We need a bare frame for a five-inch true-X FPV racing quadcopter, about 2,000 a year. It goes through hobby dealers to race pilots and youth clubs, who fit their own motors, electronics, camera and battery. Dealers want few different spares on the shelf. A wrecked corner has to be changed at the field with one hex key, with the electronics left in place. The clubs also want no splinters or loose fibres after a crash. It will be flown off wet grass and grit.

It has to take 127 mm propellers on 28 mm motors. These have M3 holes on 16 and 19 mm circles and come with 7 or 8 mm screws, which must go 3 to 4 mm into the motor. The boards are 36 mm square with M3 holes on a 30.5 mm square, and the stack is up to 24 mm tall. The camera is 28 mm wide, weighs up to 20 g, hangs on M2 side screws and should tilt by hand from level to 60 degrees. The battery weighs up to 250 g and sits under a 16 mm strap. There's also an SMA bulkhead connector for the aerial. Each motor pulls 13 N and shouldn't lean more than 1 degree doing it. Nothing may stay bent after 100 N up or down on one motor mount, or after a flat landing where the battery hits with 250 N. The weight budget leaves 82 g for the frame with its screws. Without propellers it must fit a case slot 210 mm square and 50 mm high.

In-house we have CNC mills and routers, lathes, a laser, a press brake and printers. Our suppliers do mouldings, castings, extrusions, composites, stampings, heat treatment and finishing.

# The design

**1. What the frame must survive**

Three load cases size it: 13 N up at each motor, which is a stiffness case; 100 N either way on one motor mount, a strength case; and 250 N down on the battery seat, which is 250 g at 100 g. The weight budget of 82 g works against all three.

**2. Motor spacing: 210 mm diagonal**

Two of the roof's posts stand at the nose, ahead of the camera's pivots. With the motors on a 210 mm diagonal, a blade passes the front posts by 3.2 mm, and neighbouring propellers are 148.5 − 127 = 21.5 mm apart. At 200 mm the blades would cut 1.5 mm into those posts. Above about 242 mm the frame no longer fits the 210 mm case slot, and motor lean grows with the square of the arm's length. At 210 mm the footprint is 187 mm square.

**3. Four loose arms, all alike**

A one-piece lower X would save the joint's screws and plates. But one bent corner would scrap it, and the electronics would have to come off to change it. I use four identical arms, symmetrical about their own axis, so one spare fits every corner.

Each arm lies between a clamp plate below and the main plate above, held by M3 screws at radii of 11 and 30 mm. Only the outer screw has a closed hole. The inner screw and the stud of a board post stand in a slot that is open at the root, so the arm slides out past them. The roots are mitred at 45 degrees with 0.3 mm between neighbours, which helps stop an arm from swinging.

**4. Arm material and section**

- Glass-filled nylon (about 8 GPa), solid at 13 x 4 mm, leans 13 × 70² / (2 × 8,000 × 69) = 0.058 rad, or 3.3 degrees. It fails.
- Carbon laminate is stiff enough and lighter over the whole frame. It breaks into splinters and fibres, which the clubs refuse.
- 7075-T6 aluminium (72 GPa, yield about 500 MPa) bends first. It is dense, so I pocket it.

The motors' own screws settle the thickness: 4 mm at the seat puts 7 and 8 mm screws 3 and 4 mm into the motor. A tapered channel 3.2 mm deep runs along the underside and leaves a 0.8 mm floor. At 60 mm from the frame's centre this leaves 29 mm² of metal and a second moment of 41 mm⁴. A solid 3 mm arm would have 39 mm² and only 29 mm⁴, so it would be both heavier and softer.

- Lean at 13 N: 13 × 70² / (2 × 72,000 × 41) = 0.011 rad, or 0.6 degrees, for the arm alone.
- Stress at 100 N, at the channel's inner end: 100 × 65 / 23 mm³ = 280 MPa.

The channel widens outward, so its walls are thickest near the root, where the moment is greatest.

**5. A motor seat that doubles as a bumper**

Four radial slots, 3.2 mm wide, take both hole circles, and an 8 mm hole clears the shaft. Small pockets lie between and beyond the slots, and the metal round each slot keeps its full 4 mm. Two prongs reach 6.6 mm beyond a 28 mm motor and take an end-on knock before the motor does.

**6. One shared nut: the X brace**

Loose nuts would have to be held under the boards. Threads in the 2 mm main plate would have only four turns. A 3 mm brace in 6061-T6 on top of the main plate gives one screw diameter of thread. It has twelve M3 threads: eight for the arm screws and four on the 30.5 mm square for the board posts.

The screw length closes exactly: 1 mm clamp floor + 4 arm + 2 main plate + 3 brace = 10 mm, so the tips end flush. At 0.6 N·m a screw pulls about 0.6 / (0.2 × 0.003) = 1,000 N. The worst prying, from 100 N down at the motor, puts about 100 × 94 / 19 = 495 N on the outer screw, so the joint should stay closed.

**7. Roof, posts and camera bay**

Four 30 mm posts carry the top plate. That leaves 27 mm above the brace for the 24 mm stack, and an overall height of 42.3 mm with screw heads.

The camera hangs between two 1.5 mm cheeks, 28.2 mm apart, with tabs in both plates. The cheeks are 30.1 mm high, so the top screws spring the roof onto them and they need no screws of their own. The tabs' 0.1 mm play and a little bending let the pivot screws draw the cheeks onto the camera. Each cheek has two pivot heights, with 2.8 mm holes that clear the camera's M2 side screws.

The roof has slots for the 16 mm strap and a 6.5 mm hole for the SMA connector. Its nose notch is shallow, which keeps cover over the camera but limits tilt.

**8. Making 2,000 a year**

- Plates, cheeks and arms: milled from 7075-T6 sheet. Laser or water jet could cut the outlines but not leave pocket floors, the cheeks need a finished height, and the quantity doesn't call for dies. Inside corners have radii that the cutter can leave.
- Brace: drilled and tapped while the sheet is whole, then routed out.
- Posts: turned from 6061-T6 bar, drilled through and tapped at both ends.
- All of these are tumbled, because wires, straps and hands meet the edges, then anodised against wet grass.
- Bought: eight M3 x 10 and eight M3 x 8 button-head screws to ISO 7380, class 12.9, nickel plated. All take a 2 mm key.

**9. Wires**

The motor leads lie on the arms' flat top faces and enter through the open sides. A notch in the back of each cheek leaves room for wires at the stack's front corners. Aluminium conducts, so boards must stand on posts and leads need sound insulation.

**10. Assembly**

1. Lay the clamp plate on a fixture with pins through the stack holes and the arms' shaft holes.
2. Add the four arms, pockets down, then the main plate and the brace.
3. Start all eight arm screws from below, equalise the diagonals and tighten crosswise to 0.6 N·m with threadlocker.
4. Screw on the posts from below and stand the cheeks in their slots.
5. Lower the roof over the tabs, start all four screws, then tighten.

To change an arm, unscrew the motor and leave it on its leads. Take out the outer screw, slacken the inner one half a turn and slide the arm out. With the new arm in, refit both screws, one at a time, with fresh threadlocker. The other three arms set the gap between the plates, so a slightly thick spare may bind; then ease the two neighbouring inner screws.

**11. Check against the brief**

- Weight, 82 g: **missed**, about 96.5 g. Estimate: arms 45.8, main plate 11.0, clamp plate 4.8, roof 10.2, cheeks 3.2, brace 4.6, posts 5.7, screws 11.2. This is the price of metal instead of carbon. Taken from the arms, the surplus 14.5 g would be a third of their metal and most of their margin against yield, so I need your answer before release: can the rest of the craft save it?
- Case slot: met by the frame, 187 x 187 x 42.3 mm; the battery and any upright aerial have to come off the roof, so please confirm that they may travel apart.
- Propellers, motors, boards, strap and SMA connector: met; the boards reach 18 mm from the centre and the cheeks start at 22, the strap's slots are 20.2 mm long, and the tightest blade gap, seen from above, is 2.1 mm at the roof's front ears.
- Camera tilt to 60 degrees: **missed** for a full-size camera, which reaches an estimated 35 before its lens meets the roof. A 19 mm camera on spacers should reach 60. Before release the pivots must move forward from the boards, the front posts out of the camera's way and the roof's nose be cut back, until a full-size camera swings to 60 degrees clear of them all and of the battery; the blade gaps, the weight and the roof's stress at 250 N must then be worked out again. This costs some cover over the camera. The model doesn't have these changes yet: its pivots, front posts and roof nose are still the ones that stop a full-size camera short.
- Lean under 1 degree: met by calculation, 0.6 for the arm and an estimated 0.7 with the hub; to be tested.
- 100 N on a mount: met for the arm by calculation. The local peak at the clamp's edge is estimated at 335 MPa, so yield starts near 150 N, or 115 N on the prong tips. A harder crash bends the arm for good. The brace and plates, which take 100 × 105 = 10,500 N·mm in the hub, aren't worked out yet; that has to be done before release. The joint is to be tested.
- 250 N landing: estimated 270 MPa in the roof, against about 500. The stress in the main plate's nose, under the front posts, is still to be calculated, before release; then both are to be tested.
- Corner change with one key, electronics in place: met for the frame's screws, which all take a 2 mm key; the motor's own screws must take the same.
- Few spares: met, seven made shapes and two screws, with one arm for all corners.
- No splinters: no fibres to shed; whether a torn edge is sharp is to be tested.
- Wet grass and grit: anodised and plated; to be tested.
- 2,000 a year: not shown yet. It needs no dies, but it means 28,000 machined pieces, whose hours I must set against your free machine time before release.

One more weak spot: with a 40 g motor and propeller the arm should ring near 110 Hz, which the motors pass through at 6,600 rpm. The flight controller must filter it.

design.py (build123d, millimetres) builds the pieces and their assembly, and ends with product, the parts list, where each made piece names the folder of its shop programs. Its other words: bodies: what moves as one, the first standing still; joints: a tree, each at 0 in the pose drawn; after: joints that move first; lifted: off the floor for this move; order: each copy with the way it comes from, and how far; show: about six seconds of the product at work; comes_out: pulls right out; carries: the load of its use; yearly: how many are made in a year; spec: the ratings, loads, sizes and flows of such a product; tools: tool points with their payload.

FILE: design.py
"""Five-inch true-X FPV racing quadcopter frame, as it is sold: without motors, camera, boards or battery.

The nose points to -y and the craft's left side to +x. An outline is a list of corners (x, y, radius).
"""
import math

from build123d import *


# Materials
SHEET = "aluminium 7075-T6"
ALUMINIUM = "aluminium 6061-T6"

# Layout
MOTOR_RADIUS = 210 / 2
ARM_ANGLES = (-45, 45, 135, 225)  # front left, rear left, rear right, front right
STACK_PITCH = 30.5  # the standard 30.5 x 30.5 M3 pattern of flight and speed controllers
STACK_RADIUS = STACK_PITCH / math.sqrt(2)
INNER_SCREW_RADIUS = 11
OUTER_SCREW_RADIUS = 30
LEG_RADII = (INNER_SCREW_RADIUS, STACK_RADIUS, OUTER_SCREW_RADIUS)
FRONT_POST = (10.8, -45.5)
REAR_POST = (8.8, 26.1)

# Sheets
ARM_THICK = 4
PLATE_THICK = 2
CHEEK_THICK = 1.5
BRACE_THICK = 3

# Screws, ISO 7380 M3 of class 12.9, and their holes
THREAD = 3
PITCH = 0.5
TAP_DRILL = THREAD - PITCH
HEAD_D = 5.7
HEAD_HIGH = 1.65
HEAD_RIM = 0.25
HEAD_TOP_D = 2.7
HEAD_DOME_RADIUS = 3
SOCKET_AF = 2
SOCKET_DEEP = 1.2
TIP_CHAMFER = 0.35
ARM_SCREW_LONG = 10  # its tip is flush with the top of the brace
POST_SCREW_LONG = 8
SCREW_HOLE = 3.2  # ISO 273 fine
LEAD_IN = 0.3  # on each hole where its screw comes in, and on the ends of the tabs
THREAD_MOUTH = 3.3

# Pockets in the undersides
RIB = 1  # stays at full thickness along edges and slots
POCKET_RADIUS = 1.6
PLATE_FLOOR = 0.6

# Arm; the pad's corners count from the motor's axis
ARM_WIDE = 13
ARM_CHAMFER = 0.6
ROOT_GAP = 0.3  # between the mitred roots of two arms
ROOT_END = 5
ROOT_RADIUS = 1.2  # also leads the inner screw into the root's slot
ROOT_NECK = 13  # from here outward the slot widens to a window
ROOT_WINDOW = [(25, 3.2, 2.5), (15.5, 4.5, 2.5)]
PAD_CORNERS = [(-15.3, ARM_WIDE / 2, 16), (-6.6, 12.9, 5), (0, 8.8, 4), (6.4, 12.9, 5), (10.6, 10.4, 4),
               (20.6, 7.2, 1.5), (20.6, 4, 1.5), (9, 3.6, 3.4)]
SHAFT_HOLE = 8
MOTOR_PATTERN = (16, 19)  # the standard 16 x 19 M3 seat of 2204 to 2405 motors
MOTOR_SLOT_WIDE = 3.2
MOTOR_SLOT_ANGLES = (45, 135, 225, 315)
# The channel counts from the frame's centre; its walls thicken toward the root, as the bending moment grows
CHANNEL = [(38, 2.3, POCKET_RADIUS), (89, 5.1, 8), (94.2, 7.1, 3), (100, 1.3, POCKET_RADIUS)]
ARM_FLOOR = 0.8  # of the channel and the pad's pockets
# The pad keeps the arm's full thickness round each slot, so that a motor's own screws for 4 mm arms stop short of its windings.
# Its pockets lie between these lands, and leave the prongs' tips solid as bumpers
WAIST_POCKET = [(-2.7, 5), (2.7, 5), (3.8, 8.3), (-3.8, 8.3)]
NOTCH_POCKET = [(5, -3.1), (7.8, -3.1), (7.8, 3.1), (5, 3.1)]
PRONG_POCKET = [(9.3, 4.8), (15.5, 5.2), (15.5, 7.5), (9.3, 9.5)]
PAD_POCKETS = (WAIST_POCKET, NOTCH_POCKET, PRONG_POCKET)
PAD_POCKET_RADIUS = 1.2

# Lobes of the main plate and the clamp plate, one along each arm
LOBE_WIDE = 11.6
LOBE_END = 35
LOBE_RADIUS = 4.8
LOBE_BLEND = 1.5
CLAMP_FLANK_RADIUS = 18
CLAMP_FLOOR = ARM_SCREW_LONG - ARM_THICK - PLATE_THICK - BRACE_THICK  # under the heads of the arm screws
CLAMP_WINDOW = 14

# Main plate, left half from nose to tail
FLANK_X = 18.7
MAIN_CORNERS = [(0, -42.3, 6), (5, -40.4, 2), (7.5, -49.3, 3.3), (14.2, -49.3, 3.5), (FLANK_X, -21, 1), (FLANK_X, 20.2, 1),
                (10.8, 30.3, 3), (6, 30.3, 2), (4, 26.7, 4.5)]
FLOOR_SLOT = (7.6, -28.5)
FLOOR_SLOT_LONG = 7
FLOOR_SLOT_WIDE = 2.8
DIAGONAL_RIB = 6.6  # stays under each leg of the brace and bears on the arm
NOSE_POCKET = (12.8, -39.5)  # its outer front corner; the rails beside it carry the cheeks and the front standoffs
TAIL_POCKET_Y = 21.5

# X brace: a boss round each hole, and hollow arcs from boss to boss
BOSS_RADIUS = 3.3
INNER_WAIST_RADIUS = 7.5
OUTER_WAIST_RADIUS = 3.3
HUB_RADIUS = 9
WINDOW = 10
WINDOW_RADIUS = 2.5
BRACE_CHAMFER = 0.4

# Standoff
POST_LONG = 30
COLLAR_D = 6
COLLAR_LONG = 7
CONE_LONG = 2
WAIST_D = 4.8
POST_CHAMFER = 0.2
POST_THREAD_DEEP = 7

# Camera plate, drawn in y and in the height above the main plate
CAMERA_BAY = 28.2  # the tabs' play lets the pivot screws draw the cheeks onto a standard 28 mm camera
CHEEK_X = (CAMERA_BAY + CHEEK_THICK) / 2
CHEEK_PINCH = 0.1  # higher than the standoffs: the top screws spring the top plate down on the cheeks' shoulders
CHEEK_HIGH = POST_LONG + CHEEK_PINCH
CHEEK_BACK = -22
CHEEK_CORNERS = [(CHEEK_BACK, 0, 0.5), (CHEEK_BACK, 3.7, 1), (-27, 6.8, 1.3), (CHEEK_BACK, 9.2, 1.5), (CHEEK_BACK, CHEEK_HIGH, 0.5),
                 (-32, CHEEK_HIGH, 0.5), (-31.4, 20.6, 12), (-42.2, 10.3, 7), (-33.8, 1.6, 1.5), (-33.8, 0, 0.5)]
# Two heights for the camera's tilt axis. The lens meets the top plate's nose: on the lower pivot a 19 mm camera
# tilts 0 to 60 degrees and a 22 mm one to about 50; a full-size one, on the upper pivot, to about 35.
PIVOTS = [(-28.2, 15.4), (-29.1, 12.1)]
PIVOT_HOLE = 2.8
TAB_Y = -26.2
TAB_WIDE = 3.2  # its corners stand 0.08 from the round ends of its slot
TAB_LONG = 1.8
TAB_RELIEF = 1.2
TAB_PLAY = 0.1  # across each tab; the sheet is picked to within 0.05 of its size
TAB_SLOT_WIDE = CHEEK_THICK + TAB_PLAY
TAB_SLOT_LONG = 4.4

# Top plate, left half from nose to tail
TOP_CORNERS = [(0, -33.6, 3), (6.6, -38.3, 4), (6.9, -49.5, 3.7), (14.6, -49.5, 3.7), (15.6, -31.3, 5), (16.8, -29, 4),
               (17.2, -15.3, 6), (19.8, -9.8, 6), (19.3, 16.5, 6), (10, 30, 12), (7.8, 42, 2), (3.2, 45.2, 1), (2.2, 39.7, 2)]
VENT_WIDE = 2
CHEVRON_FIRST = (5.5, -8.4)
CHEVRON_COUNT = 5
CHEVRON_PITCH = 5.6
CHEVRON_LONG = 10.2
CHEVRON_ANGLE = -39
VENTS = [(1.7, 17.5), (5.1, 13)]
VENT_Y = 10.5
STRAP_SLOT = (15.8, 1.8)
STRAP_SLOT_LONG = 20.2  # for a standard 16 mm battery strap
STRAP_SLOT_WIDE = 2.8
STRAP_SLOT_ANGLE = 91
AERIAL_Y = 32.7
AERIAL_HOLE = 6.5  # for a standard SMA bulkhead
TIE_HOLES = [(15.4, 15.8, 2.8), (6, 32.8, 2.8), (5.6, 39.2, 2.3)]  # x, y, diameter
# The pocket keeps a wall round every slot, and leaves the tail and the seats of the cheeks and standoffs solid
TOP_POCKET = [(10.7, -21.5), (16, -21.5), (16, -10.5), (13.5, -8.5), (13.1, 22), (7.1, 22), (7.1, 0.7), (RIB, 0.7), (RIB, -3.8),
              (4, -3.8), (10.7, -9)]

# Heights of the undersides; the frame stands on the heads of the arm screws
ARM_Z = HEAD_HIGH + CLAMP_FLOOR
CLAMP_Z = ARM_Z - PLATE_THICK
MAIN_Z = ARM_Z + ARM_THICK
DECK_Z = MAIN_Z + PLATE_THICK
TOP_Z = DECK_Z + POST_LONG


def turned(x, y, angle):
    """The point (x, y), turned about the frame's centre."""
    point = Vector(x, y).rotate(Axis.Z, angle)
    return point.X, point.Y


POSTS = [(side * x, y) for x, y in (FRONT_POST, REAR_POST) for side in (1, -1)]
LEG_HOLES = [turned(radius, 0, angle) for angle in ARM_ANGLES for radius in LEG_RADII]
ARM_SCREWS = [turned(radius, 0, angle) for angle in ARM_ANGLES for radius in (INNER_SCREW_RADIUS, OUTER_SCREW_RADIUS)]
CHEVRONS = [(CHEVRON_FIRST[0], CHEVRON_FIRST[1] - k * CHEVRON_PITCH) for k in range(CHEVRON_COUNT)]


def both_sides(half):
    """A whole outline from the corners of its left half."""
    return half + [(-x, y, r) for x, y, r in reversed(half) if x]


def both_flanks(half):
    """A whole outline from the corners on one side of the x axis."""
    return [(x, -y, *rest) for x, y, *rest in half] + half[::-1]


def rounded(corners):
    """The sketch inside the corners, each rounded to its radius."""
    with BuildSketch() as sketch:
        with BuildLine():
            FilletPolyline([c[:2] for c in corners], radius=[c[2] for c in corners], close=True)
        make_face()
    return sketch.sketch


def pocket(points):
    """The sketch inside the points, with the corners that the cutter leaves."""
    return rounded([(x, y, POCKET_RADIUS) for x, y in points])


def kinks(face):
    """The vertices at which a face's outline has a sharp corner."""
    edges = face.outer_wire().order_edges()
    ends = [a @ 1 for a, b in zip(edges, edges[1:] + edges[:1]) if (a % 1).get_angle(b % 0) > 1]
    return [face.vertices().sort_by_distance(end)[0] for end in ends]


def waist(a, b, radius):
    """The ends of the hollow arc that touches the brace's bosses at a and b, on the right of the way from a to b."""
    a, b = Vector(a), Vector(b)
    reach = BOSS_RADIUS + radius
    centre = (a + b) / 2 + (b - a).normalized().rotate(Axis.Z, -90) * math.sqrt(reach**2 - (b - a).length ** 2 / 4)
    return [boss + (centre - boss) * (BOSS_RADIUS / reach) for boss in (a, b)]


def underside(places, z=0):
    """Planes that look down, at these places on a piece's underside."""
    return [Plane((x, y, z), z_dir=(0, 0, -1)).location for x, y in places]


def make_arm():
    """Along x, from the frame's centre. Only the outer screw has a closed hole: the inner screw and the stud of a stack post
    stand in a slot that is open to the root, so the arm slides off them"""
    mitre, slot = ROOT_GAP / math.sqrt(2), SCREW_HOLE / 2
    tine = [(ROOT_NECK, slot), (ROOT_END, slot), (ROOT_END, ROOT_END - mitre), (mitre + ARM_WIDE / 2, ARM_WIDE / 2)]
    pad = [(MOTOR_RADIUS + x, y, r) for x, y, r in PAD_CORNERS]
    with BuildPart() as arm:
        extrude(rounded(both_flanks(ROOT_WINDOW + [(x, y, ROOT_RADIUS) for x, y in tine] + pad)), ARM_THICK, dir=(0, 0, 1))
        chamfer(arm.edges().filter_by(Plane.XY), ARM_CHAMFER)
        with BuildSketch():
            for corners in PAD_POCKETS:
                add(rounded([(MOTOR_RADIUS + x, y, PAD_POCKET_RADIUS) for x, y in corners]))
            mirror(about=Plane.XZ)
            add(rounded(both_flanks(CHANNEL)))
        extrude(amount=ARM_THICK - ARM_FLOOR, mode=Mode.SUBTRACT)
        with Locations(underside([(OUTER_SCREW_RADIUS, 0)])):
            CounterSinkHole(SCREW_HOLE / 2, SCREW_HOLE / 2 + LEAD_IN, counter_sink_angle=90)
        with BuildSketch():
            with Locations((MOTOR_RADIUS, 0)):
                Circle(SHAFT_HOLE / 2)
                with PolarLocations(sum(MOTOR_PATTERN) / 4, len(MOTOR_SLOT_ANGLES), MOTOR_SLOT_ANGLES[0]):
                    SlotCenterToCenter((MOTOR_PATTERN[1] - MOTOR_PATTERN[0]) / 2, MOTOR_SLOT_WIDE)
        extrude(amount=ARM_THICK, mode=Mode.SUBTRACT)
    return arm.part


def make_clamp_plate():
    """The X under the arms' roots. The heads of the arm screws bear on the floor of its pocket"""
    half = LOBE_WIDE / 2
    leg = [(LOBE_END, -half, LOBE_RADIUS), (LOBE_END, half, LOBE_RADIUS), (half, half, CLAMP_FLANK_RADIUS)]
    outline = rounded([(*turned(x, y, angle), r) for angle in ARM_ANGLES for x, y, r in leg])
    with BuildPart() as plate:
        extrude(outline, PLATE_THICK, dir=(0, 0, 1))
        with BuildSketch():
            add(outline)
            offset(amount=-RIB)
        extrude(amount=PLATE_THICK - CLAMP_FLOOR, mode=Mode.SUBTRACT)
        with Locations(underside(LEG_HOLES, PLATE_THICK - CLAMP_FLOOR)):
            CounterSinkHole(SCREW_HOLE / 2, SCREW_HOLE / 2 + LEAD_IN, counter_sink_angle=90)
        Hole(CLAMP_WINDOW / 2)
    return plate.part


def make_main_plate():
    """The deck on the arms' roots, with the camera's floor in front and two ears behind."""
    apex, flank, spine = DIAGONAL_RIB / math.sqrt(2), FLANK_X - RIB, RIB / 2
    rail, front = NOSE_POCKET
    with BuildPart() as plate:
        with BuildSketch() as outline:
            add(rounded(both_sides(MAIN_CORNERS)))
            for angle in ARM_ANGLES[:2]:
                RectangleRounded(2 * LOBE_END, LOBE_WIDE, LOBE_RADIUS, rotation=angle)
            fillet(kinks(outline.face()), LOBE_BLEND)
        extrude(amount=PLATE_THICK)
        with BuildSketch():
            add(pocket([(spine, front), (rail, front), (rail, -apex - rail), (spine, -apex - spine)]))
            add(pocket([(apex, 0), (flank, apex - flank), (flank, flank - apex)]))
            mirror(about=Plane.YZ)
            add(pocket([(0, apex), (TAIL_POCKET_Y - apex, TAIL_POCKET_Y), (apex - TAIL_POCKET_Y, TAIL_POCKET_Y)]))
        extrude(amount=PLATE_THICK - PLATE_FLOOR, mode=Mode.SUBTRACT)
        with Locations(underside(LEG_HOLES + POSTS)):
            CounterSinkHole(SCREW_HOLE / 2, SCREW_HOLE / 2 + LEAD_IN, counter_sink_angle=90)
        with BuildSketch():
            with Locations((CHEEK_X, TAB_Y)):
                SlotOverall(TAB_SLOT_LONG, TAB_SLOT_WIDE, rotation=90)
            with Locations(FLOOR_SLOT):
                SlotOverall(FLOOR_SLOT_LONG, FLOOR_SLOT_WIDE, rotation=90)
            mirror(about=Plane.YZ)
        extrude(amount=PLATE_THICK, mode=Mode.SUBTRACT)
    return plate.part


def make_x_brace():
    """The shared nut of the eight arm screws; its four middle threads are for the electronics stack."""
    bosses = [turned(radius, 0, angle) for angle in ARM_ANGLES for radius in (*LEG_RADII, STACK_RADIUS, INNER_SCREW_RADIUS)]
    radii = [INNER_WAIST_RADIUS, OUTER_WAIST_RADIUS, OUTER_WAIST_RADIUS, INNER_WAIST_RADIUS, HUB_RADIUS] * len(ARM_ANGLES)
    waists = [waist(a, b, radius) for a, b, radius in zip(bosses, bosses[1:] + bosses[:1], radii)]
    with BuildPart() as brace:
        with BuildSketch():
            with BuildLine():
                for ends, radius, following in zip(waists, radii, waists[1:] + waists[:1]):
                    hollow = RadiusArc(*ends, radius)
                    TangentArc(ends[1], following[0], tangent=hollow % 1)
            make_face()
            RectangleRounded(WINDOW, WINDOW, WINDOW_RADIUS, mode=Mode.SUBTRACT)
        extrude(amount=BRACE_THICK)
        chamfer(brace.edges().filter_by(Plane.XY), BRACE_CHAMFER)
        with Locations(underside(LEG_HOLES) + [Location((x, y, BRACE_THICK)) for x, y in LEG_HOLES]):
            CounterSinkHole(THREAD / 2, THREAD_MOUTH / 2, counter_sink_angle=90)
    return brace.part


def make_standoff():
    """A waisted pillar, tapped M3 at both ends. Its tap drill goes right through"""
    collar, waist_radius, middle = COLLAR_D / 2, WAIST_D / 2, POST_LONG / 2
    outside = [(collar - POST_CHAMFER, 0), (collar, POST_CHAMFER), (collar, COLLAR_LONG),
               (waist_radius, COLLAR_LONG + CONE_LONG), (waist_radius, middle)]
    inside = [(TAP_DRILL / 2, middle), (TAP_DRILL / 2, POST_THREAD_DEEP), (THREAD / 2, POST_THREAD_DEEP),
              (THREAD / 2, (THREAD_MOUTH - THREAD) / 2), (THREAD_MOUTH / 2, 0)]
    with BuildPart() as post:
        with BuildSketch(Plane.XZ):
            Polygon(outside + inside, align=None)
        revolve(axis=Axis.Z)
        mirror(about=Plane.XY.offset(middle))
    return post.part


def make_camera_plate():
    """One cheek of the camera bay. The notch in its back leaves room for wires at the stack's front corner."""
    with BuildPart() as cheek:
        with BuildSketch() as outline:
            add(rounded(CHEEK_CORNERS))
            with Locations((TAB_Y, CHEEK_HIGH / 2)):
                with GridLocations(0, CHEEK_HIGH + TAB_LONG, 1, 2):
                    Rectangle(TAB_WIDE, TAB_LONG)
                with GridLocations(TAB_WIDE + TAB_RELIEF, CHEEK_HIGH, 2, 2):
                    Circle(TAB_RELIEF / 2, mode=Mode.SUBTRACT)
            rows = outline.vertices().group_by(Axis.Y)
            chamfer(rows[0] + rows[-1], LEAD_IN)
        extrude(amount=CHEEK_THICK)
        ends = cheek.edges().filter_by(Axis.X).group_by(Axis.Y)
        chamfer(ends[0] + ends[-1], LEAD_IN)
        with Locations(PIVOTS):
            Hole(PIVOT_HOLE / 2)
    return cheek.part


def make_top_plate():
    """The roof, which carries the battery and, in its tail, the aerials."""
    with BuildPart() as plate:
        extrude(rounded(both_sides(TOP_CORNERS)), PLATE_THICK, dir=(0, 0, 1))
        with BuildSketch():
            add(pocket(TOP_POCKET))
            mirror(about=Plane.YZ)
        extrude(amount=PLATE_THICK - PLATE_FLOOR, mode=Mode.SUBTRACT)
        with Locations([(x, y, PLATE_THICK) for x, y in POSTS]):
            CounterSinkHole(SCREW_HOLE / 2, SCREW_HOLE / 2 + LEAD_IN, counter_sink_angle=90)
        with Locations((0, AERIAL_Y)):
            Hole(AERIAL_HOLE / 2)
        with BuildSketch():
            with Locations(CHEVRONS):
                SlotOverall(CHEVRON_LONG, VENT_WIDE, rotation=CHEVRON_ANGLE)
            for x, length in VENTS:
                with Locations((x, VENT_Y)):
                    SlotOverall(length, VENT_WIDE, rotation=90)
            with Locations(STRAP_SLOT):
                SlotOverall(STRAP_SLOT_LONG, STRAP_SLOT_WIDE, rotation=STRAP_SLOT_ANGLE)
            with Locations((CHEEK_X, TAB_Y)):
                SlotOverall(TAB_SLOT_LONG, TAB_SLOT_WIDE, rotation=90)
            for x, y, d in TIE_HOLES:
                with Locations((x, y)):
                    Circle(d / 2)
            mirror(about=Plane.YZ)
        extrude(amount=PLATE_THICK, mode=Mode.SUBTRACT)
    return plate.part


def make_screw(length):
    """ISO 7380 button head screw."""
    with BuildPart() as screw:
        with BuildSketch(Plane.XZ):
            with BuildLine():
                Polyline((HEAD_TOP_D / 2, HEAD_HIGH), (0, HEAD_HIGH), (0, -length), (THREAD / 2 - TIP_CHAMFER, -length),
                         (THREAD / 2, TIP_CHAMFER - length), (THREAD / 2, 0), (HEAD_D / 2, 0), (HEAD_D / 2, HEAD_RIM))
                RadiusArc((HEAD_D / 2, HEAD_RIM), (HEAD_TOP_D / 2, HEAD_HIGH), -HEAD_DOME_RADIUS)
            make_face()
        revolve(axis=Axis.Z)
        with BuildSketch(Plane.XY.offset(HEAD_HIGH)):
            RegularPolygon(SOCKET_AF / 2, 6, major_radius=False)
        extrude(amount=-SOCKET_DEEP, mode=Mode.SUBTRACT)
    return screw.part


def make_arm_screw():
    return make_screw(ARM_SCREW_LONG)


def make_standoff_screw():
    return make_screw(POST_SCREW_LONG)


if __name__ == "__main__":
    arm, standoff, camera_plate = make_arm(), make_standoff(), make_camera_plate()
    arm_screw, standoff_screw = make_arm_screw(), make_standoff_screw()
    assembly = Compound(children=[
        Location((0, 0, MAIN_Z)) * make_main_plate(),  # Main plate-1
        Location((0, 0, CLAMP_Z)) * make_clamp_plate(),  # Clamp plate-1
        *[Location((0, 0, ARM_Z), (0, 0, angle)) * arm for angle in ARM_ANGLES],  # Arm
        Location((0, 0, DECK_Z)) * make_x_brace(),  # X brace-1
        *[Location((x, y, DECK_Z)) * standoff for x, y in POSTS],  # Standoff
        *[Location((x - CHEEK_THICK / 2, 0, DECK_Z - CHEEK_PINCH / 2), (90, 90, 0)) * camera_plate for x in (CHEEK_X, -CHEEK_X)],  # Camera plate
        Location((0, 0, TOP_Z)) * make_top_plate(),  # Top plate-1
        *[Location((x, y, HEAD_HIGH), (180, 0, 0)) * arm_screw for x, y in ARM_SCREWS],  # Arm screw
        *[Location((x, y, MAIN_Z), (180, 0, 0)) * standoff_screw for x, y in POSTS],  # Standoff screw
        *[Location((x, y, TOP_Z + PLATE_THICK)) * standoff_screw for x, y in POSTS],  # Standoff screw
    ])


def copies(name, first, last):
    return [f"{name}-{k}" for k in range(first, last + 1)]


ABOVE = {"from": [0, 0, 1], "travel": 20}
BELOW = {"from": [0, 0, -1], "travel": 20}
GREY = {"material": SHEET, "finish": "#3f434a anodised aluminium"}
RED = {"material": ALUMINIUM, "finish": "#d8281c anodised aluminium"}
SCREW = {"material": "alloy steel 42CrMo4", "finish": "#8a857a nickel plated steel"}
THRUST = 13  # N, one motor at full throttle
ROTOR_KG = 0.04  # a motor with its propeller and screws
STACK_KG = 0.04  # speed controller, flight controller and radios
BATTERY_KG = 0.25  # the largest pack: four cells of 2,200 mAh
BATTERY_LOAD = 25  # N, that pack at the 10 g of full throttle
CRASH_LOAD = 250  # N, that pack at the 100 g of a flat landing
HAND_LOAD = 100  # N, a hand or a hard landing on one motor pad
UNSCREW = 360 * ARM_SCREW_LONG / PITCH  # degrees, until the tip leaves the clamp plate
SLACKEN = 180  # degrees
RELEASED = {"inner screw": SLACKEN, "outer screw": UNSCREW}
PULL_OUT = 40  # until the root is clear of the lobes
BATTERY_SEAT = [0, STRAP_SLOT[1], TOP_Z + PLATE_THICK]
MOTOR_SEATS = {arm: [*turned(MOTOR_RADIUS, 0, angle), MAIN_Z] for arm, angle in zip(copies("Arm", 1, 4), ARM_ANGLES)}

product = {
    "name": "Five-inch true-X FPV racing quadcopter frame",
    "yearly": 2000,
    "pieces": {
        "Main plate": {"folder": "main_plate", **GREY},
        "Clamp plate": {"folder": "clamp_plate", **GREY},
        "Arm": {"folder": "arm", **GREY},
        "Camera plate": {"folder": "camera_plate", **GREY},
        "Top plate": {"folder": "top_plate", **GREY},
        "X brace": {"folder": "x_brace", **RED},
        "Standoff": {"folder": "standoff", **RED},
        # All sixteen screws go in with medium threadlocker against the motors' shaking, at 0.6 N m; they still come out,
        # so it is not listed as a glued join
        "Arm screw": {"bought": f"ISO7380 M{THREAD}x{ARM_SCREW_LONG}", **SCREW},
        "Standoff screw": {"bought": f"ISO7380 M{THREAD}x{POST_SCREW_LONG}", **SCREW},
    },
    # The frame has no powered axis, and its kit no motor, board, cable or battery: it only seats the buyer's four rotors,
    # camera and stack; the stack stands on four M3 posts that screw into the brace from above. In flight it is one rigid body.
    # On the bench, any of the four arms is changed with the stack in place: its outer screw comes out, its inner screw is
    # slackened half a turn, and the arm slides out. Only the front left arm is listed so
    "bodies": {"frame": [], "inner screw": ["Arm screw-1"], "outer screw": ["Arm screw-2"], "front left arm": ["Arm-1"]},
    "joints": [
        *[{"name": name, "type": "screw", "on": "frame", "moves": name, "at": [x, y, HEAD_HIGH], "axis": [0, 0, -1], "pitch": PITCH,
           "range": [0, UNSCREW], "comes_out": True, "lifted": True} for name, (x, y) in zip(RELEASED, ARM_SCREWS)],
        {"name": "arm change", "type": "slide", "on": "frame", "moves": "front left arm", "at": [*ARM_SCREWS[1], ARM_Z],
         "axis": [*turned(1, 0, ARM_ANGLES[0]), 0], "range": [0, PULL_OUT], "after": RELEASED, "comes_out": True, "lifted": True},
    ],
    "show": [{"move": RELEASED, "seconds": 1.5}, {"move": {"arm change": PULL_OUT}, "seconds": 1.5},
             {"move": {"arm change": 0}, "seconds": 1.5}, {"move": dict.fromkeys(RELEASED, 0), "seconds": 1.5}],
    "tools": [{"on": "Top plate-1", "at": BATTERY_SEAT, "payload_kg": BATTERY_KG},
              {"on": "X brace-1", "at": [0, 0, DECK_Z + BRACE_THICK], "payload_kg": STACK_KG},
              *[{"on": arm, "at": seat, "payload_kg": ROTOR_KG} for arm, seat in MOTOR_SEATS.items()]],
    "carries": [{"on": ["Top plate-1"], "newtons": BATTERY_LOAD}],
    # Until the arm screws are in, the layers lie on a fixture's stepped pins, which pass through the stack and shaft holes.
    "order": [
        {"put": ["Clamp plate-1"]},
        *[{"put": [arm], **ABOVE} for arm in copies("Arm", 1, 4)],
        {"put": ["Main plate-1"], **ABOVE},
        {"put": ["X brace-1"], **ABOVE},
        {"put": copies("Arm screw", 1, 8), **BELOW},
        {"put": copies("Standoff", 1, 4), **ABOVE},
        {"put": copies("Standoff screw", 1, 4), **BELOW},
        {"put": copies("Camera plate", 1, 2), **ABOVE},
        {"put": ["Top plate-1"], **ABOVE},
        {"put": copies("Standoff screw", 5, 8), **ABOVE},
    ],
    "spec": {
        "grams": 82,
        "size": [190, 190, 42],
        "mates": [["X brace-1", f"holes {STACK_PITCH}"]],
        "loads": [
            *[{"on": arm, "newtons": THRUST, "way": [0, 0, 1], "at": seat} for arm, seat in MOTOR_SEATS.items()],
            {"on": "Arm-2", "newtons": HAND_LOAD, "way": [0, 0, 1], "at": MOTOR_SEATS["Arm-2"]},
            {"on": "Arm-3", "newtons": HAND_LOAD, "way": [0, 0, -1], "at": MOTOR_SEATS["Arm-3"]},
            {"on": "Top plate-1", "newtons": CRASH_LOAD, "way": [0, 0, -1], "at": BATTERY_SEAT},
        ],
    },
}
